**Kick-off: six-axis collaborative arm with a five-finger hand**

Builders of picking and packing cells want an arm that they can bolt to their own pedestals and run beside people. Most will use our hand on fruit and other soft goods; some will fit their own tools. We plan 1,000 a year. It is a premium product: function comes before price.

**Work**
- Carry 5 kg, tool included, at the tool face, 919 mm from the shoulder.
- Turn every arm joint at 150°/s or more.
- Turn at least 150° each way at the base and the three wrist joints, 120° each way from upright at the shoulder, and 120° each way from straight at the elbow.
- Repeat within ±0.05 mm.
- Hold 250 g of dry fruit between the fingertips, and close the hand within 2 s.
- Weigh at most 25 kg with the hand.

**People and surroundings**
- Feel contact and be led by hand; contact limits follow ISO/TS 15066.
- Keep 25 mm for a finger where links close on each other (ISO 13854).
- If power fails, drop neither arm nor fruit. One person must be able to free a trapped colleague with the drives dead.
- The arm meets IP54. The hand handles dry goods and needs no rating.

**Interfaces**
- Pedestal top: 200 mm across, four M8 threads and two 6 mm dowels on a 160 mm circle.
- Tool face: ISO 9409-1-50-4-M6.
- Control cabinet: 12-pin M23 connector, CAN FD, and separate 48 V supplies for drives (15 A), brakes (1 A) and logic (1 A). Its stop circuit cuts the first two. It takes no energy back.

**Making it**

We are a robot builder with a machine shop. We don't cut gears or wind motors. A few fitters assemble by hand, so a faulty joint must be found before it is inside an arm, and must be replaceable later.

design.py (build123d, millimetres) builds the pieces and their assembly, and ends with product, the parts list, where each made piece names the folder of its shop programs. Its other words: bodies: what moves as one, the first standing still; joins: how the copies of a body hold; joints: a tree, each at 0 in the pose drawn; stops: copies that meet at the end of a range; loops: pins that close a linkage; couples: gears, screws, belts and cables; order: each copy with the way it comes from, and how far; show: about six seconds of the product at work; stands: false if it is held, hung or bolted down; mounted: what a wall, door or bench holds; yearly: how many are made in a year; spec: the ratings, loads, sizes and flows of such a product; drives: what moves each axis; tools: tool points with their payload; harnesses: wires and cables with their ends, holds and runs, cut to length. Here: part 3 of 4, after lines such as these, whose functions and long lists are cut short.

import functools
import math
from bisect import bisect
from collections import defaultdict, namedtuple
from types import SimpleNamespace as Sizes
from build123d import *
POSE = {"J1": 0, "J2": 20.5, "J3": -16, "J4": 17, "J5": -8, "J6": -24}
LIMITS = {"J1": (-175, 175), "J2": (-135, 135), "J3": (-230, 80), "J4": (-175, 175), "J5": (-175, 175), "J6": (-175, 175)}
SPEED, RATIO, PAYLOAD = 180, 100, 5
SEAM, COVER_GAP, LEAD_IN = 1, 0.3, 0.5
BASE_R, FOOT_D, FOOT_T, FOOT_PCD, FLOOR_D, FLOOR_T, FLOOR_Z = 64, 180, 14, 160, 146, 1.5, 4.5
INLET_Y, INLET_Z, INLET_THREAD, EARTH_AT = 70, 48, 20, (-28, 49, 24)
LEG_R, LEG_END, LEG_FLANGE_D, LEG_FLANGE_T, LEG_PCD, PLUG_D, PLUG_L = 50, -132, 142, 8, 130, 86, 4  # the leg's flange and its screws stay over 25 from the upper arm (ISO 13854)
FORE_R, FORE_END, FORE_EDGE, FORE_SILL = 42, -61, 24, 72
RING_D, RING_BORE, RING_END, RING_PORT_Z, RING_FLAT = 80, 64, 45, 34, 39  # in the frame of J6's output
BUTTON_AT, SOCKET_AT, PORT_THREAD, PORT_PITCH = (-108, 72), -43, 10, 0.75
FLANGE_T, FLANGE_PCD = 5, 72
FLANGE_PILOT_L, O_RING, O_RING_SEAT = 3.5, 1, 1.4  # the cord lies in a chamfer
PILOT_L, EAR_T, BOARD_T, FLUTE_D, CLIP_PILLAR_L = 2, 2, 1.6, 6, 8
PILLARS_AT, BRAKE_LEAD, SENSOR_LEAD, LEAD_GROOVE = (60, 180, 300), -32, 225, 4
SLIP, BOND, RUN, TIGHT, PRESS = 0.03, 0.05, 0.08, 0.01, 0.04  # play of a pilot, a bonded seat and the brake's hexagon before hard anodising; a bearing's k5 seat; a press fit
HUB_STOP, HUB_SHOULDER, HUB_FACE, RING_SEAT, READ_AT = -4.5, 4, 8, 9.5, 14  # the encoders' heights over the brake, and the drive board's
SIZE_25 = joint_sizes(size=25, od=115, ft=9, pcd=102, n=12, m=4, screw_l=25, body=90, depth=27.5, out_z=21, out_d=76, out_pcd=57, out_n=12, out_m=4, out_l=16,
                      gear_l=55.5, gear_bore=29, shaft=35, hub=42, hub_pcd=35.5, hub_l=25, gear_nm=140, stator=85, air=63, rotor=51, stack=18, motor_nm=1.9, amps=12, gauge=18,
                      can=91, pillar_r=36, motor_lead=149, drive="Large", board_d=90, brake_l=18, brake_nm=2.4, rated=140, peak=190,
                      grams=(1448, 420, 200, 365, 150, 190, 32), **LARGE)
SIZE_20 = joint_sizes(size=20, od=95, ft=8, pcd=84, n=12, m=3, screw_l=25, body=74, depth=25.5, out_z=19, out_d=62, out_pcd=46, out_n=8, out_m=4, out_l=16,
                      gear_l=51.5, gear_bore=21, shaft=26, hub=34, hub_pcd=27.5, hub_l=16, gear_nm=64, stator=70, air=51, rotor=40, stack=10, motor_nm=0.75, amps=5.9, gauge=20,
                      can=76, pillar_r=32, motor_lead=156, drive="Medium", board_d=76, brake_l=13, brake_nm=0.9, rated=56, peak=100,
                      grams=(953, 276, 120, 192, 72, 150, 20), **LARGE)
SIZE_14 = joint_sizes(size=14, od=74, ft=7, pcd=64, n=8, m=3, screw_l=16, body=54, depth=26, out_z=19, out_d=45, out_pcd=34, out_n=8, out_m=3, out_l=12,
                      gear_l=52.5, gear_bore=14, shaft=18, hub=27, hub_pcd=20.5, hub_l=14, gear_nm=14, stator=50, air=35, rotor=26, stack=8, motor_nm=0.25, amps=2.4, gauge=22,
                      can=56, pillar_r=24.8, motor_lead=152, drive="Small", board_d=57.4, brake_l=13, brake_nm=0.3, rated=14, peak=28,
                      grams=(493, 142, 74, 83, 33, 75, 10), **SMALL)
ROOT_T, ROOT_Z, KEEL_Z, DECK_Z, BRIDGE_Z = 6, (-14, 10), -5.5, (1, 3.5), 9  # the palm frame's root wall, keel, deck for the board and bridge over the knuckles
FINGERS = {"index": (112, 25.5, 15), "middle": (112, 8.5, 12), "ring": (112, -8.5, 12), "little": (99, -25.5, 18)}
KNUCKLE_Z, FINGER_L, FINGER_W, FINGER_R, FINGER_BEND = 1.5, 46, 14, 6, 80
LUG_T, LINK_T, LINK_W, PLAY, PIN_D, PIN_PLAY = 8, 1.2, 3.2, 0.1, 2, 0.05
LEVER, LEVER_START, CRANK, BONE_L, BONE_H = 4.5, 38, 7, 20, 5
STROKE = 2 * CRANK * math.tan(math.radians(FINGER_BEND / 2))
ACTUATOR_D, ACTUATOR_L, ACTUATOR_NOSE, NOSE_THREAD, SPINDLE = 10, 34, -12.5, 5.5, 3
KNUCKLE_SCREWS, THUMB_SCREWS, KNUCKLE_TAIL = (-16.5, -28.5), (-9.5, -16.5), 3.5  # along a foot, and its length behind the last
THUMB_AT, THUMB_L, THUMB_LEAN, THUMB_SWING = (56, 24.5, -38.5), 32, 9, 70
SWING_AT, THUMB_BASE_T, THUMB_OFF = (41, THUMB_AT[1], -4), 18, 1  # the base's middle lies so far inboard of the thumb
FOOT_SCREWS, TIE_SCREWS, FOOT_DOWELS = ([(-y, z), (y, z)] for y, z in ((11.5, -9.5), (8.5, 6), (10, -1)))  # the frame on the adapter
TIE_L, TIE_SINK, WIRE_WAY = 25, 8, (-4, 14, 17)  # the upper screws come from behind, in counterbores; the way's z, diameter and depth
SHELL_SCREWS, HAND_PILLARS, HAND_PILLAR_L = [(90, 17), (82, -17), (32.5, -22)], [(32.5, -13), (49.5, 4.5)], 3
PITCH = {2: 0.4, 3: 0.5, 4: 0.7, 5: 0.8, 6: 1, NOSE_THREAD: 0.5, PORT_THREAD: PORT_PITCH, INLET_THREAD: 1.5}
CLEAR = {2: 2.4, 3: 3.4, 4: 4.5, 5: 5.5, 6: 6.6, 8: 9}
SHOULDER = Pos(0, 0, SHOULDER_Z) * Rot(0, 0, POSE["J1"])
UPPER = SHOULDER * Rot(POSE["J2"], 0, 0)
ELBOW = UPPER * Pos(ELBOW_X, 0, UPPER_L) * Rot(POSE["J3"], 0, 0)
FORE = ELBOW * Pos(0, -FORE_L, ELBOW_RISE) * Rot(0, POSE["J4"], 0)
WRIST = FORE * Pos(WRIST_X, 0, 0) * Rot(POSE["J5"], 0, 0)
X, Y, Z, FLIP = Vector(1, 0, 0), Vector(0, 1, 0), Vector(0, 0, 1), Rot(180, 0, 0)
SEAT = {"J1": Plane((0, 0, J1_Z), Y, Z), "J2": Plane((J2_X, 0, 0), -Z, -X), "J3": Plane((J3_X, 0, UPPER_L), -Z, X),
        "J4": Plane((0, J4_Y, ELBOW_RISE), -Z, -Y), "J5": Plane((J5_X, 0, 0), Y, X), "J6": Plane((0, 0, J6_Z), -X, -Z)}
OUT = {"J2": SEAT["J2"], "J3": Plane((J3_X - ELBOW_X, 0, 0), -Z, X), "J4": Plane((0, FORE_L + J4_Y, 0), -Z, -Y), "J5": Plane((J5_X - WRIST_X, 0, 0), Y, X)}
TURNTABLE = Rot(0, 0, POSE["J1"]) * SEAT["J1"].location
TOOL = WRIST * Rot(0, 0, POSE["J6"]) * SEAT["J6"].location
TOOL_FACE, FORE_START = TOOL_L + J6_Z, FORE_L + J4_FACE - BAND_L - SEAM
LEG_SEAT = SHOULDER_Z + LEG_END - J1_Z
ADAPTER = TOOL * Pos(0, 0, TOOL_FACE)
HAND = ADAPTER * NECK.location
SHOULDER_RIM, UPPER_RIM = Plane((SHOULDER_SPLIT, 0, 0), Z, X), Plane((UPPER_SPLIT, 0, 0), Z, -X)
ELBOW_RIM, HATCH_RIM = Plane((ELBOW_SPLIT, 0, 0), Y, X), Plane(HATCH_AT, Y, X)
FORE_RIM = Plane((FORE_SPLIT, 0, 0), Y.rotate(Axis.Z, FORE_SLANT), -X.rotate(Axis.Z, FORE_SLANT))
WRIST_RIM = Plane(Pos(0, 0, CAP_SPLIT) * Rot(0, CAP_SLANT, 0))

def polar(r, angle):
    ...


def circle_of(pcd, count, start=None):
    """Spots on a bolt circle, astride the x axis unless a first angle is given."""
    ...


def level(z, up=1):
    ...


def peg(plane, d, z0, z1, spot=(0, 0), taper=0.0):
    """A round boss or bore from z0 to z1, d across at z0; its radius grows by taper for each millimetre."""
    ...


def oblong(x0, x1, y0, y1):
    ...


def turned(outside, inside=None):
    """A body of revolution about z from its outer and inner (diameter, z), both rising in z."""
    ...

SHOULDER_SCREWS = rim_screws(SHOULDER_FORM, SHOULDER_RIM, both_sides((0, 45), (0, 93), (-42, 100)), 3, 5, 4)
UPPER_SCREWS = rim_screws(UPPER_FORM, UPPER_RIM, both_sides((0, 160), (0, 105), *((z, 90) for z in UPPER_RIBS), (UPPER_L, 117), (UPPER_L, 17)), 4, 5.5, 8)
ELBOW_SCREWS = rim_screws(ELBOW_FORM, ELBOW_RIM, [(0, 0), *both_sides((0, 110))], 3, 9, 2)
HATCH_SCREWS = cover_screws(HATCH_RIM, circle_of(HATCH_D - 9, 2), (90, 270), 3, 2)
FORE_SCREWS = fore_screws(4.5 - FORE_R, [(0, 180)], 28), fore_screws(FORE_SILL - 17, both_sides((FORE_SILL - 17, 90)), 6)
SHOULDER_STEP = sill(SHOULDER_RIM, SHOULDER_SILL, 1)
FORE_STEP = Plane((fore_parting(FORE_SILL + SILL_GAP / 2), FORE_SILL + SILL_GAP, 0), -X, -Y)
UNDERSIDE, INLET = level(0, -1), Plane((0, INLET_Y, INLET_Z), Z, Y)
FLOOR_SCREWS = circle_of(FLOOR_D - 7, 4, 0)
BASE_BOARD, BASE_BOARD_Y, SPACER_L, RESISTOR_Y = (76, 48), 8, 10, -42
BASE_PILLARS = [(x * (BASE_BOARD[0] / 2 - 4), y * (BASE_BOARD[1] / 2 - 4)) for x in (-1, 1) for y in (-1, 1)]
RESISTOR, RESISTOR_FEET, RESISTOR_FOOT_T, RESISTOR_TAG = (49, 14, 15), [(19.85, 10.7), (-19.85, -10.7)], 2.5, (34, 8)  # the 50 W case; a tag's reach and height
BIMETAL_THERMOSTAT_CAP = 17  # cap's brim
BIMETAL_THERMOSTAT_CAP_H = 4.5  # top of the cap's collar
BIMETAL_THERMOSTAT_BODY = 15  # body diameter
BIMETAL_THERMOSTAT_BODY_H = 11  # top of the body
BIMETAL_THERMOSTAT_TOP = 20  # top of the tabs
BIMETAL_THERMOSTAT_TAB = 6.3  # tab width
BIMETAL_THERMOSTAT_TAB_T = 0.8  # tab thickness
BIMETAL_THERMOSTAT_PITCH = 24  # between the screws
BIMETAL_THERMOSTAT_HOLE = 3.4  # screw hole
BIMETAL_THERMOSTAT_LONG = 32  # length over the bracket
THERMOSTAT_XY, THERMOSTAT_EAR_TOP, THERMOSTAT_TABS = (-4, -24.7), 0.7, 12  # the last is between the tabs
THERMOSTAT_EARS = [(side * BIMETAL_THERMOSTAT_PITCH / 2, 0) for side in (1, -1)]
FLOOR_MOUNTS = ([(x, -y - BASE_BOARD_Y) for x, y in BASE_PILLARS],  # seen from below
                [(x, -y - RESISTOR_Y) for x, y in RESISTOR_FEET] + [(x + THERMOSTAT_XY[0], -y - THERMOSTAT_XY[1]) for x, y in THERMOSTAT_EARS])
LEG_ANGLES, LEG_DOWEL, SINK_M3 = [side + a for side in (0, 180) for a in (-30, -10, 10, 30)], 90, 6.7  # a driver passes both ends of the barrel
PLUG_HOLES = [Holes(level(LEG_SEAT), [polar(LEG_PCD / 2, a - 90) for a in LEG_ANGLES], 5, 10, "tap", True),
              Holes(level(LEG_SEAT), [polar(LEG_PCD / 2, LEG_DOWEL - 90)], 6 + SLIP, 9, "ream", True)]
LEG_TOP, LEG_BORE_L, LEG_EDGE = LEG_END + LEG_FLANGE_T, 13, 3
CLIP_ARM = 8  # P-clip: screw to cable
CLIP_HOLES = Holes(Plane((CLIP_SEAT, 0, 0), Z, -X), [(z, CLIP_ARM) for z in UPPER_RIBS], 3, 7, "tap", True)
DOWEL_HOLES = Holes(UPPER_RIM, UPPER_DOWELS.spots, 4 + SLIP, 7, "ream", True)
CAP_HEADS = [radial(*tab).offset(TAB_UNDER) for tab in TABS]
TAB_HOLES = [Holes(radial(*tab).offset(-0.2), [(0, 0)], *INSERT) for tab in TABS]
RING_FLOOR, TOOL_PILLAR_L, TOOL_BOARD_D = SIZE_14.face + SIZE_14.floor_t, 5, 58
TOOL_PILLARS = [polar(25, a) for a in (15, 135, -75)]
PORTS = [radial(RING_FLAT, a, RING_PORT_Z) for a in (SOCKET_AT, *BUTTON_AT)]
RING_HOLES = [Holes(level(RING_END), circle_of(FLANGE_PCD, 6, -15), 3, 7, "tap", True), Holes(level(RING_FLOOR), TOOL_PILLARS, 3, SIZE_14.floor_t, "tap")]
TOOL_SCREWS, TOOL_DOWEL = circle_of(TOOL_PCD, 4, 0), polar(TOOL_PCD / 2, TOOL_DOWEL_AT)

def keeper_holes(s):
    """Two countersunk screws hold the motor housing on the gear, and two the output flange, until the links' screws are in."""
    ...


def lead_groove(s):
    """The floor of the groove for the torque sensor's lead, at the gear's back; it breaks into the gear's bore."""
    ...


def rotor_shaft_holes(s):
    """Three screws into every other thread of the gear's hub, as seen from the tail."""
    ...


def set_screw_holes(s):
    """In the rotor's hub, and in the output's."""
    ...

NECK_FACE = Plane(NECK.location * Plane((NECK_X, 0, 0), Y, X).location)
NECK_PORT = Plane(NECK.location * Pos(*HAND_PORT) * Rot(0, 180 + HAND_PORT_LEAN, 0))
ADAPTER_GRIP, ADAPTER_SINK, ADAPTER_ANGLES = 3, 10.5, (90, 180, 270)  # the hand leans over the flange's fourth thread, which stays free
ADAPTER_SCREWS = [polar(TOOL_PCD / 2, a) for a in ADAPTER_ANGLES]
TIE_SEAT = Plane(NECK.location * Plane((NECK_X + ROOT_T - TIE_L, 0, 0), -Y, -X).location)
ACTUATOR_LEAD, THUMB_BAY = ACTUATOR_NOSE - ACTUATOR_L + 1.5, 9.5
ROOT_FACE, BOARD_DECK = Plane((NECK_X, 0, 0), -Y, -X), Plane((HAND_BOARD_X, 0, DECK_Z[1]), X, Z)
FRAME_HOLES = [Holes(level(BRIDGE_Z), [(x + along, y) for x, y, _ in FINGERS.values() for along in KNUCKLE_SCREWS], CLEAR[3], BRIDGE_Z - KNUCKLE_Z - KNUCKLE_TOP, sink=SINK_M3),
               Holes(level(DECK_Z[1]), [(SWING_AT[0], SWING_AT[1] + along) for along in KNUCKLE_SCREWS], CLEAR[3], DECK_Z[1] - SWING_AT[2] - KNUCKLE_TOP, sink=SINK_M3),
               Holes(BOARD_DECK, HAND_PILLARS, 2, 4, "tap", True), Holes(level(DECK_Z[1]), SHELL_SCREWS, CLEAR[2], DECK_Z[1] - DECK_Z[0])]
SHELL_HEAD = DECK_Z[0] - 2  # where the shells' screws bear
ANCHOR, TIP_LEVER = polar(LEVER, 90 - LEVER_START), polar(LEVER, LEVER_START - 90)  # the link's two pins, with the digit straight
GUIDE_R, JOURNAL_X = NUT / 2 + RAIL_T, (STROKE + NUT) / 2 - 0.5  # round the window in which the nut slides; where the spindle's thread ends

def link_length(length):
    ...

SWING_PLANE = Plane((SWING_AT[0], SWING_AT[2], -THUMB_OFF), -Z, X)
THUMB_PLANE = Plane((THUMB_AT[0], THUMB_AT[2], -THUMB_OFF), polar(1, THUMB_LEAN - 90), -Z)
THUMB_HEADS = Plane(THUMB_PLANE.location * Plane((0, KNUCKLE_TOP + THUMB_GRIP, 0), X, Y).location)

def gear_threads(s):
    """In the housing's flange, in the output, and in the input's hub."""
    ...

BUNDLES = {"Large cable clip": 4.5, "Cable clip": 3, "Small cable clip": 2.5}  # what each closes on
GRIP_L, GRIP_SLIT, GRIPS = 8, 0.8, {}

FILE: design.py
def make_bimetal_thermostat_cap():
    with BuildPart() as cap:
        Cylinder(BIMETAL_THERMOSTAT_CAP / 2, 1.5, align=(Align.CENTER, Align.CENTER, Align.MIN))
        fillet(cap.edges().group_by(Axis.Z)[0], 0.5)
        Cylinder(BIMETAL_THERMOSTAT_BODY / 2 - 0.1, BIMETAL_THERMOSTAT_CAP_H, align=(Align.CENTER, Align.CENTER, Align.MIN))  # the collar, crimped on the body
        with Locations((0, 0, 0.6)):
            Cylinder(BIMETAL_THERMOSTAT_BODY / 2 - 0.5, BIMETAL_THERMOSTAT_CAP_H, align=(Align.CENTER, Align.CENTER, Align.MIN), mode=Mode.SUBTRACT)
    return cap.part


def make_bimetal_thermostat_bracket():
    a, b, c = BIMETAL_THERMOSTAT_CAP / 2 + 0.1, BIMETAL_THERMOSTAT_CAP / 2 + 0.3, BIMETAL_THERMOSTAT_LONG / 2
    with BuildPart() as bracket:
        with BuildSketch(Plane.XZ):  # seen from the side: the ring lies on the brim, the ears step down to the surface
            with BuildLine():
                Polyline((-c, 0.1), (-b, 0.1), (-a, 1.5), (a, 1.5), (b, 0.1), (c, 0.1), (c, 0.7), (b + 0.45, 0.7), (a + 0.45, 2.1), (-a - 0.45, 2.1), (-b - 0.45, 0.7), (-c, 0.7), close=True)
            make_face()
        extrude(amount=15, both=True)
        with BuildSketch():
            with BuildSketch(mode=Mode.PRIVATE) as rounds:
                Circle(BIMETAL_THERMOSTAT_CAP / 2 + 1.6)
                with Locations((-BIMETAL_THERMOSTAT_PITCH / 2, 0), (BIMETAL_THERMOSTAT_PITCH / 2, 0)):
                    Circle((BIMETAL_THERMOSTAT_LONG - BIMETAL_THERMOSTAT_PITCH) / 2)
            make_hull(rounds.sketch.edges())
            Circle(BIMETAL_THERMOSTAT_BODY / 2 + 0.1, mode=Mode.SUBTRACT)
            with Locations((-BIMETAL_THERMOSTAT_PITCH / 2, 0), (BIMETAL_THERMOSTAT_PITCH / 2, 0)):
                Circle(BIMETAL_THERMOSTAT_HOLE / 2, mode=Mode.SUBTRACT)
        extrude(amount=5, mode=Mode.INTERSECT)
    return bracket.part


def make_bimetal_thermostat_tabs():
    with BuildPart() as tabs:
        for s in (-1, 1):
            with Locations((s * 3.9, 0, BIMETAL_THERMOSTAT_BODY_H + BIMETAL_THERMOSTAT_TAB_T / 2)):
                Box(5, BIMETAL_THERMOSTAT_TAB, BIMETAL_THERMOSTAT_TAB_T)
            with Locations((s * 3.4, 0, BIMETAL_THERMOSTAT_BODY_H)):
                Cylinder(1.5, 1.5, align=(Align.CENTER, Align.CENTER, Align.MIN))  # rivet
            with Locations((s * (6.4 - BIMETAL_THERMOSTAT_TAB_T / 2), 0, BIMETAL_THERMOSTAT_BODY_H)):
                Box(BIMETAL_THERMOSTAT_TAB_T, BIMETAL_THERMOSTAT_TAB, BIMETAL_THERMOSTAT_TOP - BIMETAL_THERMOSTAT_BODY_H, align=(Align.CENTER, Align.CENTER, Align.MIN))
            with Locations(Location((s * 6, 0, BIMETAL_THERMOSTAT_TOP - 4), (0, 90, 0))):
                Cylinder(0.9, 3, mode=Mode.SUBTRACT)  # the receptacle snaps in this hole
        chamfer(tabs.edges().group_by(Axis.Z)[-1].filter_by(Axis.X), 1)
    return tabs.part


CLIP_T = 2


def make_cable_clip(bundle):
    with BuildPart() as clip:
        with BuildSketch(Plane.YZ):
            Polygon(*oblong(-CLIP_ARM, 4, 0, CLIP_T), align=None)
            with Locations((-CLIP_ARM, bundle / 2 + 1)):
                Circle(bundle / 2 + 1)
                Circle(bundle / 2, mode=Mode.SUBTRACT)
        extrude(amount=4, both=True)
        fillet(clip.edges().filter_by(Axis.Z).group_by(Axis.Y)[-1], 3.9)
        Hole(CLEAR[3] / 2)
    return clip.part


INLET_TAIL, SOCKET_TAIL, BUTTON_TAIL, SOCKET_FACE, TOOL_PLUG_L, HAND_PLUG_L, HAND_PLUG_ARM = 14, 9, 11, 3, 27, 22, 12


def make_base_socket():
    return turned([(INLET_THREAD, -INLET_TAIL), (INLET_THREAD, 0), (28, 0), (28, 4), (23, 4), (23, 20)], [(0, -INLET_TAIL), (0, 8), (19, 8), (19, 20)])


def make_m8_socket():
    return turned([(PORT_THREAD, -SOCKET_TAIL), (PORT_THREAD, 0), (12, 0), (12, SOCKET_FACE)], [(0, -SOCKET_TAIL), (0, -4), (8, -4), (8, SOCKET_FACE)])


def make_straight_plug():
    return turned([(8, -6), (8, 0), (10, 0), (10, 7), (9, 7), (9.5, 16), (7, 20), (6, TOOL_PLUG_L)])


def make_angled_plug():
    with BuildPart() as plug:
        add(turned([(8, -6), (8, 0), (10.5, 0), (10.5, 7), (11.5, 8), (11.5, HAND_PLUG_L - 2), (8.5, HAND_PLUG_L)]))
        add(peg(Plane((0, 0, HAND_PLUG_L - 7), X, Y), 9, 0, HAND_PLUG_ARM, taper=-0.1))
    return plug.part


def make_button():
    return turned([(PORT_THREAD, -BUTTON_TAIL), (PORT_THREAD, 0), (12, 0), (12, 1), (10.5, 1.8)], [(0, -BUTTON_TAIL), (0, 2), (7, 2), (7, 0.5), (8.6, 0.5), (8.6, 1.8)])


# A hand actuator stands on its shoulder, with its spindle along z.
NOSE_L, SPINDLE_L, JOURNAL_L = 3.4, JOURNAL_X - ACTUATOR_NOSE, 2


def make_actuator_case():
    """A Hall counter (3 long), a coreless motor of 1 mN m (17), and a 16 to 1 planetary gearhead with a thrust bearing (14)."""
    return turned([(ACTUATOR_D, -ACTUATOR_L), (ACTUATOR_D, 0), (NOSE_THREAD, 0), (NOSE_THREAD, NOSE_L)],
                  [(0, -ACTUATOR_L), (0, -4), (SPINDLE + PIN_PLAY, -4), (SPINDLE + PIN_PLAY, NOSE_L)])


def make_actuator_rod():
    return turned([(SPINDLE, PIN_PLAY - 4), (SPINDLE, SPINDLE_L), (PIN_D, SPINDLE_L), (PIN_D, SPINDLE_L + JOURNAL_L)])


# ======== Assembly: where each copy lies, which body it belongs to and how it goes in

PLACES, BODIES, FASTENERS = defaultdict(list), defaultdict(list, base=[]), {}
ORDER, JOINS, JOINTS, COUPLES, LOOPS, STOPS, DRIVES = [], [], [], [], [], [], []
HEADS = {"ISO4762": "Cap screw M", "ISO10642": "Countersunk screw M", "ISO7045": "Pan screw M", "ISO4026": "Set screw M", "TAPPING": "Tapping screw "}


def point(frame, *local):
    return [round(c, 3) for c in (frame * Pos(Vector(*local))).position]


def heading(frame, *local):
    return [round(c, 6) for c in ((frame * Pos(Vector(*local))).position - frame.position).normalized()]


def placed(piece, body, place):
    PLACES[piece].append(place)
    BODIES[body].append(f"{piece}-{len(PLACES[piece])}")
    return BODIES[body][-1]


def put(steps, copies, frame, way=Z, travel=30):
    steps.append({"put": copies, "from": heading(frame, way), "travel": travel} if any("put" in step for step in steps) else {"put": copies})
    return copies


def fit(steps, piece, body, place, way=Z, travel=30, **joined):
    """One copy, which comes from a way in its own frame and is glued or pressed to another."""
    copy = placed(piece, body, place)
    put(steps, [copy], place, way, travel)
    JOINS.extend([copy, other, how] for how, other in joined.items())
    return copy


def fit_group(steps, name, built, frame, way=Z, travel=60):
    steps.append({"group": name, "steps": built})
    put(steps, ["@" + name], frame, way, travel)


def fasten(steps, body, frame, spots, d, length, standard="ISO4762"):
    # Screws in metal take medium threadlocker, and those of plastic covers and boards have a nylon patch; neither is a join
    piece = f"{HEADS[standard]}{d}x{length}"
    FASTENERS[piece] = standard, d, length
    return put(steps, [placed(piece, body, frame * Pos(*spot)) for spot in spots], frame, Z, length + 2)


def pin(steps, body, place, d, length, into=None):
    """A dowel, which takes retaining compound unless it is shut in."""
    FASTENERS[f"Dowel pin {d}x{length}"] = "ISO2338", d, length
    return fit(steps, f"Dowel pin {d}x{length}", body, place, Z, length + 2, **({"glue": into} if into else {}))


def pillars(steps, length, body, frame, spots):
    put(steps, [placed(f"Pillar {length}", body, frame * Location(spot, math.degrees(math.atan2(spot[1], spot[0])))) for spot in spots], frame)


def fit_clip(steps, piece, body, place, screw_l=8):
    """A P-clip, as a hold for the wiring; it is closed round wires that are already laid."""
    clip = fit(steps, piece, body, place)
    screw, = fasten(steps, body, place * Pos(0, 0, CLIP_T), [(0, 0)], 3, screw_l, "ISO7045")
    return {"by": clip, "after": screw, "at": point(place, 0, -CLIP_ARM, BUNDLES[piece] / 2 + 1), "along": heading(place, X)}

def build_joint(name, s, host, driven, seat, out, axis, clip):
    """A joint is built and run in on the bench, where its outgoing wires are laid through the empty tube, clipped and gripped. It goes into its link as a cartridge."""
    rotor, steps, spindle, motor, flange, fast, slow, boards = name + " rotor", [], [], [], [], [], [], []
    back, hubs, board = (seat * Pos(0, 0, z) * FLIP for z in (s.back, s.brake_end, s.board))
    size, hub, posts = s.kind.capitalize(), rotor_shaft_holes(s), [polar(s.pillar_r, a) for a in PILLARS_AT]
    (on_housing, on_flange), (in_fast, in_slow) = keeper_holes(s), set_screw_holes(s)
    gear, output, wave = put(steps, [placed(f"Gear housing {s.size}", host, seat), placed(f"Gear output {s.size}", driven, out),
                                     placed(f"Wave generator {s.size}", rotor, seat)], seat)

    shaft = fit(spindle, f"Rotor shaft {s.size}", rotor, seat)
    magnets = fit(spindle, f"Motor rotor {s.size}", rotor, seat, -Z, 80, glue=shaft)
    fit_group(steps, name + " rotor", spindle, seat, -Z)
    fasten(steps, rotor, seat * hub.plane.location, hub.spots, 3, s.hub_l)
    steps[-1]["travel"] = s.seat_end - s.shaft_end + s.hub_l + 2
    race = seat * Pos(0, 0, s.wall - s.bearing[2])
    inner, outer = put(steps, [placed(f"Bearing {s.bearing_no} inner ring", rotor, race), placed(f"Bearing {s.bearing_no} outer ring", host, race)], seat, -Z, 40)

    housing = fit(motor, f"Motor housing {s.size}", host, seat)
    JOINS.extend([[inner, shaft, "press"], [outer, housing, "glue"]])  # the outer ring finds its own depth in a low-strength compound, which lets go for service
    stator = fit(motor, f"Motor stator {s.size}", host, seat, Z, 80, glue=housing)
    fit_group(steps, name + " motor", motor, seat, -Z, 100)
    fasten(steps, host, seat * on_housing.plane.offset(-0.1).location, on_housing.spots, 3, s.keeper_l, "ISO10642")

    brake, _ = put(steps, [placed(f"Brake {s.size}", host, back), placed(f"Brake disc {s.size}", rotor, back)], back)
    pillars(steps, s.pillar_l, host, back * Pos(0, 0, EAR_T), posts)
    carrier, race = fit(fast, f"{size} rotor hub", rotor, hubs), hubs * Pos(0, 0, HUB_SHOULDER)
    fit(fast, f"{size} rotor encoder ring", rotor, hubs, glue=carrier)
    _, outer = put(fast, [placed(f"Bearing {s.tube_bearing_no} inner ring", driven, race), placed(f"Bearing {s.tube_bearing_no} outer ring", rotor, race)], hubs)
    JOINS.append([outer, carrier, "press"])
    fit_group(steps, name + " rotor encoder", fast, hubs)
    fasten(steps, rotor, hubs * in_fast.plane.offset(-SLIP / 2).location, in_fast.spots, 2, 4, "ISO4026")

    plate = fit(flange, f"Output flange {s.size}", driven, out)
    tube = fit(flange, f"Cable tube {s.size}", driven, out, -Z, press=plate)
    pin(flange, driven, out * Pos(s.out_pcd / 2, 0, s.out_z - s.flange_t), s.out_m, s.dowel_l, plate)
    fit_group(steps, name + " flange", flange, out, Z, 150)
    fasten(steps, driven, out * on_flange.plane.offset(-0.1).location, on_flange.spots, 3, 8, "ISO10642")
    fit(slow, f"{size} output encoder ring", driven, hubs, glue=fit(slow, f"{size} output hub", driven, hubs))
    fit_group(steps, name + " output encoder", slow, hubs)
    fasten(steps, driven, hubs * in_slow.plane.offset(-0.01).location, in_slow.spots, 2, 2.5, "ISO4026")

    drive, top = fit(boards, f"{s.drive} drive board", host, board), board * Pos(0, 0, BOARD_T)
    fit(boards, f"{size} encoder board", host, board * Rot(0, 0, s.readers_at) * FLIP, solder=drive)
    fit_group(steps, name + " drive", boards, board)
    fasten(steps, host, top, posts[:2], 3, 6, "ISO7045")
    if s.kind == "small":
        pillars(steps, CLIP_PILLAR_L, host, top, posts[2:])
    guard = fit(steps, f"{size} cable guard", driven, out * Pos(0, 0, s.tube_end) * FLIP, press=tube)
    clipped = fit_clip(steps, clip, host, top * (Location((*posts[2], CLIP_PILLAR_L), -95) if s.kind == "small" else Location(posts[2], -80)))
    grip, mouth = f"Cable grip {s.tube_bore:g}x{BUNDLES[clip]:g}", out * Pos(0, 0, s.tube_top + 1)
    GRIPS[grip] = s.tube_bore, BUNDLES[clip]
    bush = fit(steps, grip, driven, mouth, press=tube)
    gripped = {"by": bush, "after": bush, "at": point(mouth, 0, 0, -3), "along": heading(mouth, Z)}

    fit_group(ORDER, name, steps, seat, Z, 150)
    fasten(ORDER, host, seat * Pos(0, 0, s.ft), circle_of(s.pcd, s.n), s.m, s.screw_l)

    hinge = {"type": "hinge", "on": host, "at": point(seat, 0, 0, 0), "axis": axis}
    JOINTS.extend([{"name": name, "moves": driven, "range": [end - POSE[name] for end in LIMITS[name]], **hinge}, {"name": rotor, "moves": rotor, **hinge}])
    COUPLES.append({"follows": rotor, "drive": name, "ratio": -RATIO, "between": [wave, output], "unit": True})
    DRIVES.append({"joint": name, "by": [stator, magnets], "rated": s.rated, "peak": s.peak, "speed": SPEED, "brake": True})
    return Sizes(name=name, s=s, host=host, housing=housing, seat=seat, back=back, board=board, drive=drive, gear=gear, stator=stator, brake=brake, guard=guard,
                 holds=[clipped, gripped])


def fit_link(piece, body, place, s, out):
    link = placed(piece, body, place)
    put(ORDER, [link], out, Z, 40)
    fasten(ORDER, body, out * Pos(0, 0, s.face + s.floor_t), circle_of(s.out_pcd, s.out_n), s.out_m, s.out_l)


def fit_gaskets(body, link, *gaskets):
    for piece, plane in gaskets:
        fit(ORDER, piece + " gasket", body, link * plane.location, Z, 10, glue=body.capitalize() + "-1")


def fit_cover(piece, body, link, *rows):
    """Each row is a set of screws and their length."""
    put(ORDER, [placed(piece, body, link)], link * rows[0][0].rim.location, Z, 70)
    for screws, length in rows:
        fasten(ORDER, body, link * screws.rim.offset(screws.grip).location, screws.spots, screws.m, length)


def fit_skirt_seal(piece, joint, on):
    fit(ORDER, piece, joint.host, joint.seat * Pos(0, 0, joint.s.seal), Z, 60, press=on)


# ---- The arm, from the base out
fit(ORDER, "Base", "base", Location())
fit(ORDER, "Base socket", "base", INLET.location)  # sockets and buttons are sold with a seal under the collar, which isn't drawn
EARTH_SCREW, = fasten(ORDER, "base", Pos(*EARTH_AT) * FLIP, [(0, 0)], 4, 8, "ISO7045")  # on a masked face; it goes in with the earth lug and a toothed washer
J1 = build_joint("J1", SIZE_25, "base", "shoulder", SEAT["J1"].location, TURNTABLE, [0, 0, 1], "Large cable clip")
fit_skirt_seal("Seam ring 25", J1, J1.housing)
fit_link("Turntable", "shoulder", TURNTABLE, SIZE_25, TURNTABLE)
pin(ORDER, "shoulder", TURNTABLE * Pos(*PLUG_HOLES[1].spots[0], LEG_SEAT - 8), 6, 16, "Turntable-1")
fit(ORDER, "Shoulder", "shoulder", SHOULDER)  # faces of metal on metal take anaerobic flange sealant, which is no join
fasten(ORDER, "shoulder", SHOULDER * Pos(0, 0, LEG_TOP), [polar(LEG_PCD / 2, a) for a in LEG_ANGLES], 5, 16)

J2 = build_joint("J2", SIZE_25, "shoulder", "upper arm", SHOULDER * SEAT["J2"].location, UPPER * OUT["J2"].location, heading(SHOULDER, X), "Large cable clip")
fit_skirt_seal("Seam ring 25", J2, J2.housing)
fit_link("Upper arm", "upper arm", UPPER, SIZE_25, UPPER * OUT["J2"].location)
CLIPS = [fit_clip(ORDER, "Large cable clip", "upper arm", UPPER * CLIP_HOLES.plane.location * Pos(*spot)) for spot in CLIP_HOLES.spots]

J3 = build_joint("J3", SIZE_20, "upper arm", "elbow", UPPER * SEAT["J3"].location, ELBOW * OUT["J3"].location, heading(UPPER, X), "Cable clip")
fit_skirt_seal("Seam ring 20", J3, J3.housing)
fit_link("Elbow", "elbow", ELBOW, SIZE_20, ELBOW * OUT["J3"].location)

J4 = build_joint("J4", SIZE_14, "elbow", "forearm", ELBOW * SEAT["J4"].location, FORE * OUT["J4"].location, heading(ELBOW, Y), "Cable clip")
fit(ORDER, "Forearm band", "elbow", J4.seat * Pos(0, 0, -SIZE_14.mount_t), Z, 50, glue="Elbow-1")
fit_skirt_seal("Band seam ring", J4, J4.gear)
fit_link("Forearm", "forearm", FORE, SIZE_14, FORE * OUT["J4"].location)
ORDER[-1]["travel"] = FORE_START + FORE_R  # down the tube, from the front of the cover's opening

J5 = build_joint("J5", SIZE_14, "forearm", "wrist", FORE * SEAT["J5"].location, WRIST * OUT["J5"].location, heading(FORE, X), "Cable clip")
fit(ORDER, "Seam ring 14", "forearm", J5.seat, press="Forearm-1")
fit_link("Wrist", "wrist", WRIST, SIZE_14, WRIST * OUT["J5"].location)

J6 = build_joint("J6", SIZE_14, "wrist", "tool", WRIST * SEAT["J6"].location, TOOL, heading(WRIST, Z), "Small cable clip")
fit(ORDER, "Seam ring 14", "wrist", J6.seat, press="Wrist-1")
fit_link("Tool ring", "tool", TOOL, SIZE_14, TOOL)
TOOL_PORT, *BUTTON_PORTS = [TOOL * port.location for port in PORTS]
TOOL_BOARD = TOOL * Pos(0, 0, RING_FLOOR + TOOL_PILLAR_L)
fit(ORDER, "M8 socket", "tool", TOOL_PORT)
for port in BUTTON_PORTS:
    button = placed("Button", "tool", port)
    put(ORDER, [button], port)
pillars(ORDER, TOOL_PILLAR_L, "tool", TOOL * Pos(0, 0, RING_FLOOR), TOOL_PILLARS)
fit(ORDER, "Tool board", "tool", TOOL_BOARD)
fasten(ORDER, "tool", TOOL_BOARD * Pos(0, 0, BOARD_T), TOOL_PILLARS, 3, 5, "ISO7045")

# ---- Covers, once the wires are in
FLOOR, FLOOR_STEPS = Pos(0, 0, FLOOR_Z) * FLIP, []
BASE_BOARD_AT, RESISTOR_AT, THERMOSTAT_AT = Pos(0, BASE_BOARD_Y, FLOOR_Z + SPACER_L), Pos(0, RESISTOR_Y, FLOOR_Z), Pos(*THERMOSTAT_XY, FLOOR_Z)
fit(FLOOR_STEPS, "Base floor", "base", FLOOR)
fit(FLOOR_STEPS, "Braking resistor", "base", RESISTOR_AT)
put(FLOOR_STEPS, [placed(f"Thermostat {part}", "base", THERMOSTAT_AT) for part in ("body", "cap", "bracket", "tabs")], THERMOSTAT_AT)
put(FLOOR_STEPS, [placed("Spacer", "base", BASE_BOARD_AT * Pos(*spot, -SPACER_L)) for spot in BASE_PILLARS], RESISTOR_AT)
for spots, length in zip(FLOOR_MOUNTS, (6, 8)):
    fasten(FLOOR_STEPS, "base", FLOOR * Pos(0, 0, FLOOR_T), spots, 3, length, "ISO7045")
put(FLOOR_STEPS, [placed("Nut M3", "base", RESISTOR_AT * Pos(*spot, RESISTOR_FOOT_T)) for spot in RESISTOR_FEET], RESISTOR_AT)
put(FLOOR_STEPS, [placed("Nut M3", "base", THERMOSTAT_AT * Pos(*spot, THERMOSTAT_EAR_TOP) * Rot(0, 0, 30)) for spot in THERMOSTAT_EARS], THERMOSTAT_AT)
fit(FLOOR_STEPS, "Base board", "base", BASE_BOARD_AT)
fasten(FLOOR_STEPS, "base", BASE_BOARD_AT * Pos(0, 0, BOARD_T), BASE_PILLARS, 3, 6, "ISO7045")
fit_gaskets("base", Location(), ("Floor", level(FLOOR_Z + SEAM, -1)))
fit_group(ORDER, "floor", FLOOR_STEPS, FLOOR)
fasten(ORDER, "base", FLOOR * Pos(0, 0, FLOOR_T), FLOOR_SCREWS, 3, 6, "ISO7045")
fit_gaskets("shoulder", SHOULDER, ("Shoulder", SHOULDER_RIM), ("Shoulder sill", SHOULDER_STEP))
fit_cover("Shoulder cover", "shoulder", SHOULDER, (SHOULDER_SCREWS, 10))
for spot in DOWEL_HOLES.spots:
    pin(ORDER, "upper arm", UPPER * UPPER_RIM.location * Pos(*spot, -6), 4, 12, "Upper arm-1")
fit_cover("Upper arm shell", "upper arm", UPPER, (UPPER_SCREWS, 16))
fit_gaskets("elbow", ELBOW, ("Elbow cap", ELBOW_RIM), ("Elbow hatch", HATCH_RIM))
fit_cover("Elbow cap", "elbow", ELBOW, (ELBOW_SCREWS, 8))
fit_cover("Elbow hatch", "elbow", ELBOW, (HATCH_SCREWS, 8))
fit_gaskets("forearm", FORE, ("Forearm", FORE_RIM), ("Forearm sill", FORE_STEP))
fit_cover("Forearm cover", "forearm", FORE, *zip(FORE_SCREWS, (35, 12)))
fit_gaskets("wrist", WRIST, ("Wrist", WRIST_RIM))
CAP_STEPS = []
fit(CAP_STEPS, "Wrist cap", "wrist", WRIST)
for hole in TAB_HOLES:
    fit(CAP_STEPS, "Insert", "wrist", WRIST * hole.plane.location, press="Wrist cap-1")
fit_group(ORDER, "wrist cap", CAP_STEPS, WRIST, Z, 100)
for head in CAP_HEADS:
    fasten(ORDER, "wrist", WRIST * head.location, [(0, 0)], 3, 8, "ISO10642")
fit(ORDER, "O ring", "tool", TOOL * Pos(0, 0, RING_END - O_RING / 2))
fit(ORDER, "Tool flange", "tool", TOOL)
fasten(ORDER, "tool", TOOL * Pos(0, 0, RING_END + FLANGE_T), RING_HOLES[0].spots, 3, 10, "ISO10642")


# ---- The hand
def tip_bend(length, bend):
    """How far the crossed link turns a tip on its phalanx."""
    to_anchor = Vector(ANCHOR) - polar(length, -bend)
    spread = math.acos((to_anchor.length ** 2 + LEVER ** 2 - link_length(length) ** 2) / (2 * to_anchor.length * LEVER))
    return (LEVER_START - 90 - bend - math.degrees(math.atan2(to_anchor.Y, to_anchor.X) + spread)) % 360


def hinge_on(steps, name, fork, root, body):
    pin(steps, name, root * Pos(0, 0, -FINGER_W / 2), PIN_D, FINGER_W, fork)
    JOINTS.append({"name": name, "type": "hinge", "on": body, "moves": name, "at": point(root, 0, 0, 0), "axis": heading(root, -Z)})


def nut_at(root, bend):
    return root * Pos(CRANK * math.tan(math.radians(FINGER_BEND / 2 - bend)), -CRANK, 0)


def fit_knuckle(steps, piece, name, root, bend, body):
    return Sizes(name=name, root=root, bend=bend, body=body, lug=fit(steps, piece, body, root, -Y))


def fit_actuator(steps, k):
    """It screws into a knuckle, once the nut lies across fork and guide. Its spindle locks itself, and pushes the nut with 13 mN m x 2 pi x 0.33 / 0.5 mm = 54 N."""
    pull, turn, nut, axis = k.name + " nut", k.name + " spindle", nut_at(k.root, k.bend), k.root * Plane((ACTUATOR_NOSE, -CRANK, 0), Y, X).location
    k.nut = fit(steps, "Spindle nut", pull, nut, Z, FINGER_W + 2)
    k.motor, rod = put(steps, [placed("Finger actuator", k.body, axis), placed("Finger actuator rod", turn, axis)], axis, -Z, 24)
    JOINS.append([k.motor, k.lug, "glue"])  # low-strength thread lock, as the motor's torque reverses
    out = (k.root.inverse() * nut).position.X
    ends = [round(out - STROKE / 2, 3), round(out + STROKE / 2, 3)]
    JOINTS.extend([{"name": pull, "type": "slide", "on": k.body, "moves": pull, "at": point(nut, 0, 0, 0), "axis": heading(axis, -Z), "range": ends},
                   {"name": turn, "type": "hinge", "on": k.body, "moves": turn, "at": point(axis, 0, 0, 0), "axis": heading(axis, Z)}])
    STOPS.extend({"joint": pull, "at": end, "between": [k.nut, k.lug]} for end in ends)
    COUPLES.append({"follows": turn, "drive": pull, "ratio": 360 / PITCH[SPINDLE], "between": [rod, k.nut]})
    LOOPS.append({"between": [k.name, pull], "type": "slot", "at": point(nut, 0, 0, 0), "axis": heading(nut, Z), "along": heading(nut, polar(1, FINGER_BEND / 2 - 90 - k.bend))})
    DRIVES.append({"joint": pull, "by": [k.motor, rod], "rated": 50, "peak": 70, "speed": 8})


def build_digit(steps, name, kind, lug, length, root, bend, body):
    """Knuckle, link, tip, phalanx, nut and actuator of a finger or of the thumb."""
    tip_body, link_body, end, knuckle = name + " tip", name + " link", [], fit_knuckle(steps, lug, name, root, bend, body)
    bone = root * Rot(0, 0, -bend)
    tip = bone * Pos(length, 0, 0) * Rot(0, 0, -tip_bend(length, bend))
    toward = (root.inverse() * tip * Pos(*TIP_LEVER)).position - ANCHOR
    pin_foot = LUG_T / 2 + PLAY + LINK_T - 6

    pin(steps, body, root * Pos(*ANCHOR, pin_foot), PIN_D, 6, knuckle.lug)
    fit(steps, f"{kind} link", link_body, root * Pos(*ANCHOR, LUG_T / 2 + PLAY) * Rot(0, 0, math.degrees(math.atan2(toward.Y, toward.X))))
    core = fit(end, "Tip bone", tip_body, tip)
    pin(end, tip_body, tip * Pos(*TIP_LEVER, pin_foot), PIN_D, 6, core)
    fit(end, "Fingertip", tip_body, tip, X, glue=core)
    fit_group(steps, tip_body, end, tip, -Z, 20)
    fork = fit(steps, f"{kind} phalanx", name, bone, Y)
    pin(steps, name, tip * Pos(0, 0, -FINGER_W / 2), PIN_D, FINGER_W, fork)
    hinge_on(steps, name, fork, root, body)
    fit_actuator(steps, knuckle)

    hinge = {"type": "hinge", "axis": heading(root, -Z)}
    JOINTS.extend([{"name": tip_body, "on": name, "moves": tip_body, "at": point(tip, 0, 0, 0), **hinge},
                   {"name": link_body, "on": body, "moves": link_body, "at": point(root, *ANCHOR, LUG_T / 2), **hinge}])
    LOOPS.append({"between": [link_body, tip_body], "at": point(tip, *TIP_LEVER, LUG_T / 2), "axis": hinge["axis"]})
    return knuckle


def build_finger(hand, name, x, y, bend):
    """A finger with its actuator goes up into its slot in the frame as one unit."""
    root, steps = HAND * Plane((x, y, KNUCKLE_Z), X, -Y).location, []
    knuckle = build_digit(steps, name, "Finger", "Knuckle", FINGER_L, root, bend, "tool")
    fit_group(hand, name + " finger", steps, root, -Y)
    fasten(hand, "tool", HAND * Pos(x, y, BRIDGE_Z), [(along, 0) for along in KNUCKLE_SCREWS], 3, 8, "ISO10642")
    return knuckle


def build_thumb(hand):
    """The thumb is screwed to its base, and slides into the frame from the side with both its actuators."""
    block, unit, steps, base = "thumb swing", [], [], HAND * Plane((0, THUMB_AT[1] - THUMB_OFF, 0), X, -Y).location
    swing = fit_knuckle(unit, "Knuckle", block, base * SWING_PLANE.location, THUMB_SWING, "tool")
    hinge_on(unit, block, fit(unit, "Thumb base", block, base, -Y), swing.root, "tool")
    fit_actuator(unit, swing)
    bend = build_digit(steps, "thumb", "Thumb", "Thumb knuckle", THUMB_L, base * THUMB_PLANE.location, 0, block)
    fit_group(unit, "thumb", steps, bend.root, -Y)
    fasten(unit, block, base * THUMB_HEADS.location, [(along, 0) for along in THUMB_SCREWS], 3, 12)
    fit_group(hand, "thumb on its base", unit, swing.root, X)
    fasten(hand, "tool", HAND * FRAME_HOLES[1].plane.location, FRAME_HOLES[1].spots, 3, 8, "ISO10642")
    return [swing, bend]


# The hand is built and tried on the bench, and goes on the tool flange as a unit.
HAND_STEPS, HAND_SOCKET, HAND_BOARD_AT = [], ADAPTER * NECK_PORT.location, HAND * BOARD_DECK.offset(HAND_PILLAR_L).location
fit(HAND_STEPS, "Hand adapter", "tool", ADAPTER)
fit(HAND_STEPS, "M8 socket", "tool", HAND_SOCKET, Z, 12)
for spot in FOOT_DOWELS:
    pin(HAND_STEPS, "tool", ADAPTER * NECK_FACE.location * Pos(*spot, -5), 3, 10, "Hand adapter-1")
fit(HAND_STEPS, "Palm frame", "tool", HAND, X)
fasten(HAND_STEPS, "tool", ADAPTER * NECK_FACE.offset(ROOT_T).location, FOOT_SCREWS, 4, 16)
fasten(HAND_STEPS, "tool", ADAPTER * TIE_SEAT.location, TIE_SCREWS, 4, TIE_L)
KNUCKLES = [build_finger(HAND_STEPS, name, *sizes) for name, sizes in FINGERS.items()] + build_thumb(HAND_STEPS)
pillars(HAND_STEPS, HAND_PILLAR_L, "tool", HAND * BOARD_DECK.location, HAND_PILLARS)
fit(HAND_STEPS, "Hand board", "tool", HAND_BOARD_AT)
fasten(HAND_STEPS, "tool", HAND_BOARD_AT * Pos(0, 0, BOARD_T), HAND_PILLARS, 2, 4, "ISO7045")
fit(HAND_STEPS, "Back shell", "tool", HAND)
fit(HAND_STEPS, "Palm shell", "tool", HAND, -Z)
fasten(HAND_STEPS, "tool", HAND * Pos(0, 0, SHELL_HEAD) * FLIP, [(x, -y) for x, y in SHELL_SCREWS], 2.2, 9.5, "TAPPING")
pin(ORDER, "tool", ADAPTER * Pos(*TOOL_DOWEL, -6), 6, 10)
fit_group(ORDER, "hand", HAND_STEPS, ADAPTER)
fasten(ORDER, "tool", ADAPTER * Pos(0, 0, ADAPTER_GRIP), ADAPTER_SCREWS, 6, 10)
TOOL_PLUG, HAND_PLUG = TOOL_PORT * Pos(0, 0, SOCKET_FACE), HAND_SOCKET * Pos(0, 0, SOCKET_FACE)
fit(ORDER, "Straight plug", "tool", TOOL_PLUG, Z, 8)
fit(ORDER, "Angled plug", "tool", HAND_PLUG, Z, 8)


# Three 48 V rails come from the control cabinet by the base socket, pass their fuses on the base board, and run from drive board to drive board.
#   Drive, 15 A: the motor bridges and the tool's converter. The cabinet's stop circuit cuts it by two contactors. J3's board fuses it again, at 5 A, for wrist and tool.
#     Behind the contactors and its fuse, the base board's chopper burns braking energy from 53 V on; each drive has a suppressor too.
#     The resistor has a time-lag fuse of 5 A, which a chopper that stays on opens with 14.5 A; a thermostat beside it lies in the stop circuit.
#   Brake, 1 A: the six coils, each by its board's switch (J4). The stop circuit cuts it as well, and no motor can feed it.
#     The cabinet's hold-to-run release button feeds it alone, so that one person can move the arm with the bridges dead; the boards then open one brake at a time.
#     Without power, the release box is plugged in for the cabinet. It feeds this rail and logic, and terminates the CAN FD pair.
#   Logic, 1 A: controllers, encoders, torque sensors and the tool board's controller. It stays on in a stop, which is thus monitored.
#   12 V, 2 A: from the drive rail, by the tool board's converter, its self-resetting fuse and the M8 cable, to the hand board, so that a stop cuts the hand too.
#     While a button on the tool ring is held with the drive rail dead, the converter draws on the logic rail to open one finger at a time; a diode keeps that off the drive rail.
#   5 V and 3.3 V: made on each board.
# Each arm motor hangs on its own board's bridge (J3), and each gear's torque sensor on that board's serial port (J5).
# Both encoder rings of a joint are read by the encoder board under its drive board (A1). The two buttons go to the tool board (J3, J4).
# The joints' CAN FD pair is terminated in the cabinet and on the tool board; the tool socket has an RS-485 pair of its own.
# Each hand motor has a bridge, and its Hall counter an input, on the hand board (J1 to J6).

HARNESSES = []
FREE = {  # lengths between holds
    "Inlet": (100,), "Earth": (60,), "Feed": (125,), "Resistor +48V_DUMP": (45,), "Resistor DUMP": (45,), "Thermostat": (115,),
    "Bus J1": (30, 180, 118), "Bus J2": (30, 180, 150, 100, 95, 75), "Bus J3": (28, 155, 150), "Bus J4": (45, 145, 150), "Bus J5": (45, 145, 85), "Bus J6": (45, 145, 38),
    "Tool socket": (13,), "Button 1": (11,), "Button 2": (11,), "Hand cable": (197,), "Hand socket": (33,),
    "Index actuator": (35,), "Middle actuator": (25,), "Ring actuator": (15,), "Little actuator": (18,), "Thumb swing actuator": (34,), "Thumb actuator": (34,),
    **{f"J{k} {lead}": (length,) for k, lengths in enumerate([(55, 40, 70)] * 2 + [(50, 34, 60)] + [(75, 45, 55)] * 3, 1)
       for lead, length in zip(("motor", "brake", "torque sensor"), lengths)}}
THREADED = {"fitted_in_place": True}  # the crimped wires go through first, and then into their housing
FINGER_AMPS, HAND_AMPS = 0.22, 1.4  # a motor at its current limit; all six, with the hand board and the Hall counters
M8_PINS = (1, 3, 2, 4)  # supply, ground and the data pair
LOGIC, BRAKES, WRIST_RAIL, DUMP_RAIL = "+48V_LOGIC", "+48V_BRAKE", "+48V_WRIST", "+48V_DUMP"
ARM_BUS = ("+48V", "GND", LOGIC, "CANH", "+48V", "GND", BRAKES, "CANL")  # the nets of a plug, from pin 1 on
WRIST_BUS = ("+48V", LOGIC, "CANH", "GND", BRAKES, "CANL")
TOOL_BUS, HAND_BUS, SENSOR_BUS = ("+48V", "GND", LOGIC, "CANH", "CANL"), ("+12V", "GND", "DATA_A", "DATA_B"), ("+5V", "GND", "ASK", "TORQUE")
CORES = {LOGIC: ("orange", 0.6), BRAKES: ("blue", 0.7), "CANH": ("yellow", 0.05), "CANL": ("green", 0.05), "DATA_A": ("yellow", 0.05), "DATA_B": ("green", 0.05)}


def plug(board, ref, micro_fit=False):
    return {"board": board, "ref": ref, "keyed": "by its label", **({"amps": 8.5} if micro_fit else {})}  # Micro-Fit with the 8.5 A contacts


def tail(on, by, frame, at, out, row, pitch):
    return {"on": on, "by": by, "at": point(frame, at), "out": heading(frame, out), "row": heading(frame, row), "pitch": pitch}


def led(frame, *points):
    return [point(frame, p) for p in points]


def bus(nets, gauge, amps, named=None):
    """Fine-stranded wires; supply and ground have that gauge, and carry those amps each. A net that changes its name is given under named."""
    return [((named or {}).get(net, net), f"AWG{26 if net in CORES else gauge} PTFE flex {colour}", load)
            for net in nets for colour, load in [CORES.get(net, ("black" if net == "GND" else "red", amps))]]


def harness(name, after, start, end, cores, *stretches, holds=(), cover="twisted", pins=range(1, 9), to_pins=range(1, 9)):
    """Wires from pin to pin, led by the points of each stretch, with a hold between one stretch and the next."""
    names = [f"hold {k + 1}" for k in range(len(holds))]
    via = ["from"] + [word for length, points, stop in zip(FREE[name], stretches, names + ["to"]) for word in (length, *points, stop)]
    HARNESSES.append({"name": name, "after": after, "ends": {"from": start, "to": end}, "holds": dict(zip(names, holds)),
                      "runs": [{"via": via, "cover": cover} if cover else via],
                      "wires": [[net, f"from.{first}", f"to.{last}", size, amps] for first, last, (net, size, amps) in zip(pins, to_pins, cores)]})
    return HARNESSES[-1]


def through(joint):
    """From a drive board's outgoing plug to its clip, and on along the joint's axis to the grip; only this second stretch twists."""
    loop, arch = {25: ([(3, -43, 6)], (3, -12, 9)), 20: ([(2, -38, 5)], (3, -11, 8)), 14: ([(-11, -21, 24), (-2, -29, 16)], (2, -7, 12))}[joint.s.size]
    return led(joint.board, *loop), led(joint.board, arch, (0, 0, -6)) + led(joint.seat, (0, 0, -50), (0, 0, -20))


def onward(joint, end, plugged, cores, *stretches, clips=(), **words):
    """The bus from a joint to the next board. It comes with the joint's cartridge, and its far end is plugged after that copy."""
    harness(f"Bus {joint.name}", joint.guard, plug(joint.drive, "J2", joint.s is SIZE_25), end | THREADED | {"after": plugged}, cores,
            *through(joint), *stretches, holds=[*joint.holds, *clips], **words)


for joint in (J1, J2, J3, J4, J5, J6):
    s, step = joint.s, f"@{joint.name} drive"
    large, lead, notch = s.kind == "large", polar(s.lead_r, s.motor_lead), polar(s.can / 2 - 2 * s.coil + 6, s.motor_lead)
    phases = list(zip("UVW", ("brown", "black", "grey"))) * (1 + large)  # the large motors have two leads to a phase
    harness(f"{joint.name} motor", step, tail(joint.stator, "lead", joint.back, (*lead, s.back - s.wall - 1), Z, polar(1, s.motor_lead + 90), 0.8 if large else 1),
            plug(joint.drive, "J3", large) | THREADED, [(phase, f"AWG{s.gauge} PTFE {colour}", s.amps / (1 + large)) for phase, colour in phases],
            led(joint.back, (*lead, 4), (*notch, s.brake_l + 2)) + led(joint.board, (*notch, -1), *([] if large else [(-20, 14, 21)])), cover=None)
    harness(f"{joint.name} brake", step, tail(joint.brake, "lead", joint.back, (*polar(s.brake / 2, BRAKE_LEAD), s.brake_l - 4), polar(1, BRAKE_LEAD), Z, 0.9),
            plug(joint.drive, "J4"), [(BRAKES, "AWG28 PTFE red", 0.15), ("BRAKE", "AWG28 PTFE blue", 0.15)],
            led(joint.board, (*polar(s.can / 2 - 3 * s.coil + 10, BRAKE_LEAD), 0), *([] if large else [(19, -12, 13)])), cover=None)
    harness(f"{joint.name} torque sensor", step, tail(joint.gear, "lead", joint.seat * lead_groove(s).location, (0, 0, 1), -X, Y, 0.6), plug(joint.drive, "J5"),
            [(net, f"AWG32 PTFE {colour}", 0.06) for net, colour in zip(SENSOR_BUS, ("red", "black", "white", "yellow"))],
            led(joint.back, (*polar(s.body / 2, SENSOR_LEAD), 0)))

FED = {net: net + "_IN" for net in ("+48V", LOGIC, BRAKES)}  # ahead of the fuses
INLET_PINS = (1, 2, 3, 4, 6, 7, 8, 9)  # of a ten-way plug, which doesn't go into the outlet beside it
EARTH_PIN, STOP_PINS = 9, (10, 11)  # of the base socket, whose pins 1 to 8 carry the bus
harness("Inlet", "Floor gasket-1", tail("Base socket-1", "solder", INLET.location, (0, 0, -INLET_TAIL), -Z, Y, 2), plug("Base board-1", "J1", True),
        bus(ARM_BUS, 18, 7.5, FED), [], cover=None, to_pins=INLET_PINS)
EARTH_LUG = {"on": EARTH_SCREW, "by": "ring M4", "at": list(EARTH_AT), "out": heading(Location(), -EARTH_AT[0], -EARTH_AT[1]), "row": [0, 0, -1]}
harness("Earth", "Seam ring 25-1", tail("Base socket-1", "solder", INLET.location, (-6, 0, -INLET_TAIL), -Z, Y, 3), EARTH_LUG,
        [("PE", "1.5 mm2 green-yellow", 0)], [], cover=None, pins=[EARTH_PIN])
harness("Feed", "Floor gasket-1", plug("Base board-1", "J2", True), plug(J1.drive, "J1", True), bus(ARM_BUS, 18, 7.5), [])
for k, (side, net) in enumerate(((-1, DUMP_RAIL), (1, "DUMP")), 3):
    harness(f"Resistor {net}", "Base board-1", tail("Braking resistor-1", "solder", RESISTOR_AT, (side * RESISTOR_TAG[0], 0, RESISTOR_TAG[1]), Z, X, 2),
            {"board": "Base board-1", "ref": f"J{k}"}, [(net, "AWG16 PTFE white", 4)], [], cover=None)
harness("Thermostat", "Floor gasket-1", tail("Base socket-1", "solder", INLET.location, (5, 0, -INLET_TAIL), -Z, Y, 3),
        tail("Thermostat tabs-1", "flag 6.3", THERMOSTAT_AT, (0, 0, BIMETAL_THERMOSTAT_TOP), Y, X, THERMOSTAT_TABS),
        [(net, "AWG22 PTFE violet", 0.1) for net in ("STOP_OUT", "STOP_BACK")], [], cover=None, pins=STOP_PINS)

onward(J1, plug(J2.drive, "J1", True), "Seam ring 25-2", bus(ARM_BUS, 18, 7.5), led(SHOULDER, (0, 0, -100), (14, 0, -68), (38, 0, -52)))
onward(J2, plug(J3.drive, "J1", True), "Seam ring 20-1", bus(ARM_BUS, 18, 5), led(UPPER, (-120, 0, 25), (-100, 0, 80)), [], [], led(UPPER, (-110, 0, 342)), clips=CLIPS)
onward(J3, plug(J4.drive, "J1"), "Forearm band-1", bus(WRIST_BUS, 20, 5, {"+48V": WRIST_RAIL + ">+48V"}), led(ELBOW, (10, -22, 6), (4, -90, 28)))
onward(J4, plug(J5.drive, "J1"), "Seam ring 14-1", bus(WRIST_BUS, 20, 4), led(FORE, (-8, 90, 0), (-30, 55, 0), (-46, 33, 0)))
onward(J5, plug(J6.drive, "J1"), "Seam ring 14-2", bus(WRIST_BUS, 20, 2.5), led(WRIST, (-36, 0, 14), (-32, 0, 34), (-29, 0, 56)))
onward(J6, plug("Tool board-1", "J1"), "Tool board-1", bus(TOOL_BUS, 22, 0.6), led(TOOL_BOARD, (0, 0, 10), (7, 3.5, 17.5)), pins=[WRIST_BUS.index(net) + 1 for net in TOOL_BUS])

harness("Tool socket", "Tool board-1", tail("M8 socket-1", "lead", TOOL_PORT, (0, 0, -SOCKET_TAIL), -Z, Y, 1.3), plug("Tool board-1", "J2"),
        bus(HAND_BUS, 24, HAND_AMPS, {"+12V": "+12V>PORT"}), [], cover=None, pins=M8_PINS)

for k, port in enumerate(BUTTON_PORTS, 1):
    harness(f"Button {k}", "Tool board-1", tail(f"Button-{k}", "lead", port, (0, 0, -BUTTON_TAIL), -Z, Y, 1), plug("Tool board-1", f"J{k + 2}"),
            [(f"BUTTON{k}", "AWG30 PTFE white", 0.01), ("GND", "AWG30 PTFE black", 0.01)], [], cover=None)

HAND_CABLE = harness("Hand cable", "Angled plug-1",
                     {"on": "M8 socket-2", "drawn": "Angled plug-1", "by": "M8 4", "at": point(HAND_PLUG, 0, HAND_PLUG_ARM, HAND_PLUG_L - 7),
                      "out": heading(HAND_PLUG, Z), "exit": heading(HAND_PLUG, Y)},
                     {"on": "M8 socket-1", "drawn": "Straight plug-1", "by": "M8 4", "at": point(TOOL_PLUG, 0, 0, TOOL_PLUG_L), "out": heading(TOOL_PLUG, Z)},
                     [], led(HAND, (10, 32, -33), (19, 42, -20), (33, 45, -7), (51, 45, 15), (58, 44, 43), (48, 42, 70)), cover=None)
HAND_CABLE["cables"] = [{"kind": "4x0.25 robot cable", "d": 4, "from": "from", "to": "to",
                         "cores": [[net, str(k), str(k), colour, amps] for k, (net, colour, amps) in
                                   enumerate([("+12V", "brown", HAND_AMPS), ("DATA_A", "white", 0.05), ("GND", "blue", HAND_AMPS), ("DATA_B", "black", 0.05)], 1)]}]

harness("Hand socket", "Hand board-1", tail("M8 socket-2", "lead", HAND_SOCKET, (0, 0, -SOCKET_TAIL), -Z, Y, 1.3), plug("Hand board-1", "J7"), bus(HAND_BUS, 24, HAND_AMPS),
        led(HAND, (17, 0, -2), (26, 0, 5)), cover=None, pins=M8_PINS)
HAND_LEADS = [(Y, [(67.5, 22, 8), (69, 10, 12)]), (Y, [(68, 6, 8)]), (Y, []), (Y, [(54, -27, 7)]),  # the side each leaves by, and its way
              (Z, [(49.5, -24, -10), (48, -27.5, -4), (44, -28, 6)]), (Z, [(50, 29, 8), (44, 18, 10)])]
for k, (knuckle, (side, points)) in enumerate(zip(KNUCKLES, HAND_LEADS), 1):
    harness(f"{knuckle.name.capitalize()} actuator", "Hand board-1", tail(knuckle.motor, "lead", knuckle.root, side * ACTUATOR_D / 2 + (ACTUATOR_LEAD, -CRANK), side, X.cross(side), 0.7),
            plug("Hand board-1", f"J{k}"), [(net, f"AWG30 PTFE flex {colour}", amps) for net, colour, amps in
                                            ((f"M{k}A", "red", FINGER_AMPS), (f"M{k}B", "blue", FINGER_AMPS), ("+3V3", "orange", 0.01), (f"HALL{k}", "white", 0.01), ("GND", "black", 0.01))],
            led(HAND, *points), cover=None)


# ======== The parts list

CAST = "aluminium A356"  # heat treated to T6 before it is machined
BAR, HARD_BAR, SHEET = "aluminium 6061-T6", "aluminium 7075-T6", "aluminium 5052-H32"
STAINLESS, BRASS = "stainless steel 304", "brass C360"
JOINT_SIZES = (SIZE_25, SIZE_20, SIZE_14)


def threads(*patterns):
    return [{"male": False, "d": h.d, "pitch": PITCH[h.d], "from": point(h.plane.location, *spot, 0), "to": point(h.plane.location, *spot, -h.depth)}
            for h in patterns for spot in h.spots]


def axial_thread(male, d, z0, z1, pitch=None):
    return {"male": male, "d": d, "pitch": pitch or PITCH[d], "from": [0, 0, z0], "to": [0, 0, z1]}


def made(material, finish, *names):
    return {name: {"folder": name.lower().replace(" ", "_"), "material": material, "finish": finish} for name in names}


def bought(name, material, finish, grams, tapped=None):
    return {"bought": name, "material": material, "finish": finish, "grams": grams, **({"threads": tapped} if tapped else {})}


def drive_parts(s):
    gear = f"strain wave reducer with torque sensor, high-torque hollow unit {s.size}, {RATIO} to 1, {s.gear_nm} N m average load, bore {s.gear_bore}"
    motor = f"frameless torque motor {s.stator} x {s.stack}, bore {s.rotor}, 48 V, {s.motor_nm} N m"
    brake = f"spring-applied hollow brake {s.brake_nm} N m, 48 V, {s.brake} x {s.brake_l}"
    on_flange, on_output, on_hub = gear_threads(s)
    return {f"Gear housing {s.size}": bought(gear, "steel", "steel", s.grams[0], threads(*on_flange)),
            f"Gear output {s.size}": bought(gear, "steel", "steel", s.grams[1], threads(*on_output)),
            f"Wave generator {s.size}": bought(gear, "steel", "steel", s.grams[2], threads(*on_hub)),
            f"Motor stator {s.size}": bought(motor, "steel", "copper", s.grams[3]),
            f"Motor rotor {s.size}": bought(motor, "steel", "nickel", s.grams[4]),
            f"Brake {s.size}": bought(brake, "steel", "blackened steel", s.grams[5]),
            f"Brake disc {s.size}": bought(brake, "steel", "steel", s.grams[6])}


def rear_parts(s, grams):
    size, (fast, slow) = s.kind.capitalize(), (f"{pairs} and {pairs - 1} pole pairs, {pole} mm poles" for pole, pairs in s.tracks)
    return {f"Bearing {s.bearing_no} inner ring": {"bought": f"BEARING {s.bearing_no}"}, f"Bearing {s.bearing_no} outer ring": {"bought": f"BEARING {s.bearing_no}"},
            **{f"Bearing {s.tube_bearing_no} {ring} ring": bought("thin ball bearing {} ZZ, {} x {} x {}".format(s.tube_bearing_no, *s.tube_bearing), "steel", "steel", grams[3])
               for ring in ("inner", "outer")},
            f"{size} rotor encoder ring": bought(f"magnetic nonius encoder ring {s.rings[3]}, bore {s.rings[2]}, {fast}", "steel", "blackened steel", grams[0]),
            f"{size} output encoder ring": bought(f"magnetic nonius encoder ring {s.rings[1]}, bore {s.rings[0]}, {slow}", "steel", "blackened steel", grams[1]),
            f"{size} cable guard": bought(f"barbed nylon bush for a bore of {s.tube[1]:g}", "PA6", "white plastic", grams[2])}


ACTUATOR = f"coreless planetary gear motor {ACTUATOR_D} x {ACTUATOR_L} with lead screw M{SPINDLE} and Hall counter, 12 V, 16 to 1, 50 N, self-locking"
PIECES = {
    **made(CAST, "white paint", "Base", "Shoulder", "Upper arm", "Upper arm shell", "Elbow", "Forearm", "Wrist"),
    **made(BAR, "white paint", "Turntable"),
    **made("PC-ABS", "white plastic", "Shoulder cover", "Elbow cap", "Elbow hatch", "Forearm cover", "Wrist cap"),
    **made("rubber NBR", "dark grey rubber", "Seam ring 25", "Seam ring 20", "Seam ring 14", "Band seam ring"),
    **made("foam", "light grey foam", *[name for name in PLACES if name.endswith("gasket")]),  # closed-cell EPDM, self-adhesive
    **made(BAR, "#8fb4d9 anodised", "Forearm band"),
    **made(SHEET, "aluminium", "Base floor"),
    **made(BAR, "aluminium", "Tool ring", "Tool flange", *[f"Motor housing {s.size}" for s in JOINT_SIZES]),
    **made(HARD_BAR, "aluminium", *[f"{size} {side} hub" for size in ("Large", "Small") for side in ("rotor", "output")]),
    **made(HARD_BAR, "aluminium", *[f"{piece} {s.size}" for piece in ("Rotor shaft", "Output flange") for s in JOINT_SIZES]),
    **made("FR4", "green", "Base board", "Large drive board", "Medium drive board", "Small drive board", "Large encoder board", "Small encoder board", "Tool board", "Hand board"),
    **made(CAST, "black paint", "Hand adapter"),
    **made("PC-ABS", "black plastic", "Back shell", "Palm shell"),
    **made(BAR, "black anodised", "Palm frame", "Tip bone"),
    **made(HARD_BAR, "black anodised", "Knuckle", "Thumb knuckle", "Finger phalanx", "Thumb phalanx", "Thumb base"),
    **made(STAINLESS, "stainless steel", "Finger link", "Thumb link", *[f"Cable tube {s.size}" for s in JOINT_SIZES]),
    **made(BRASS, "blackened brass", "Spindle nut"),
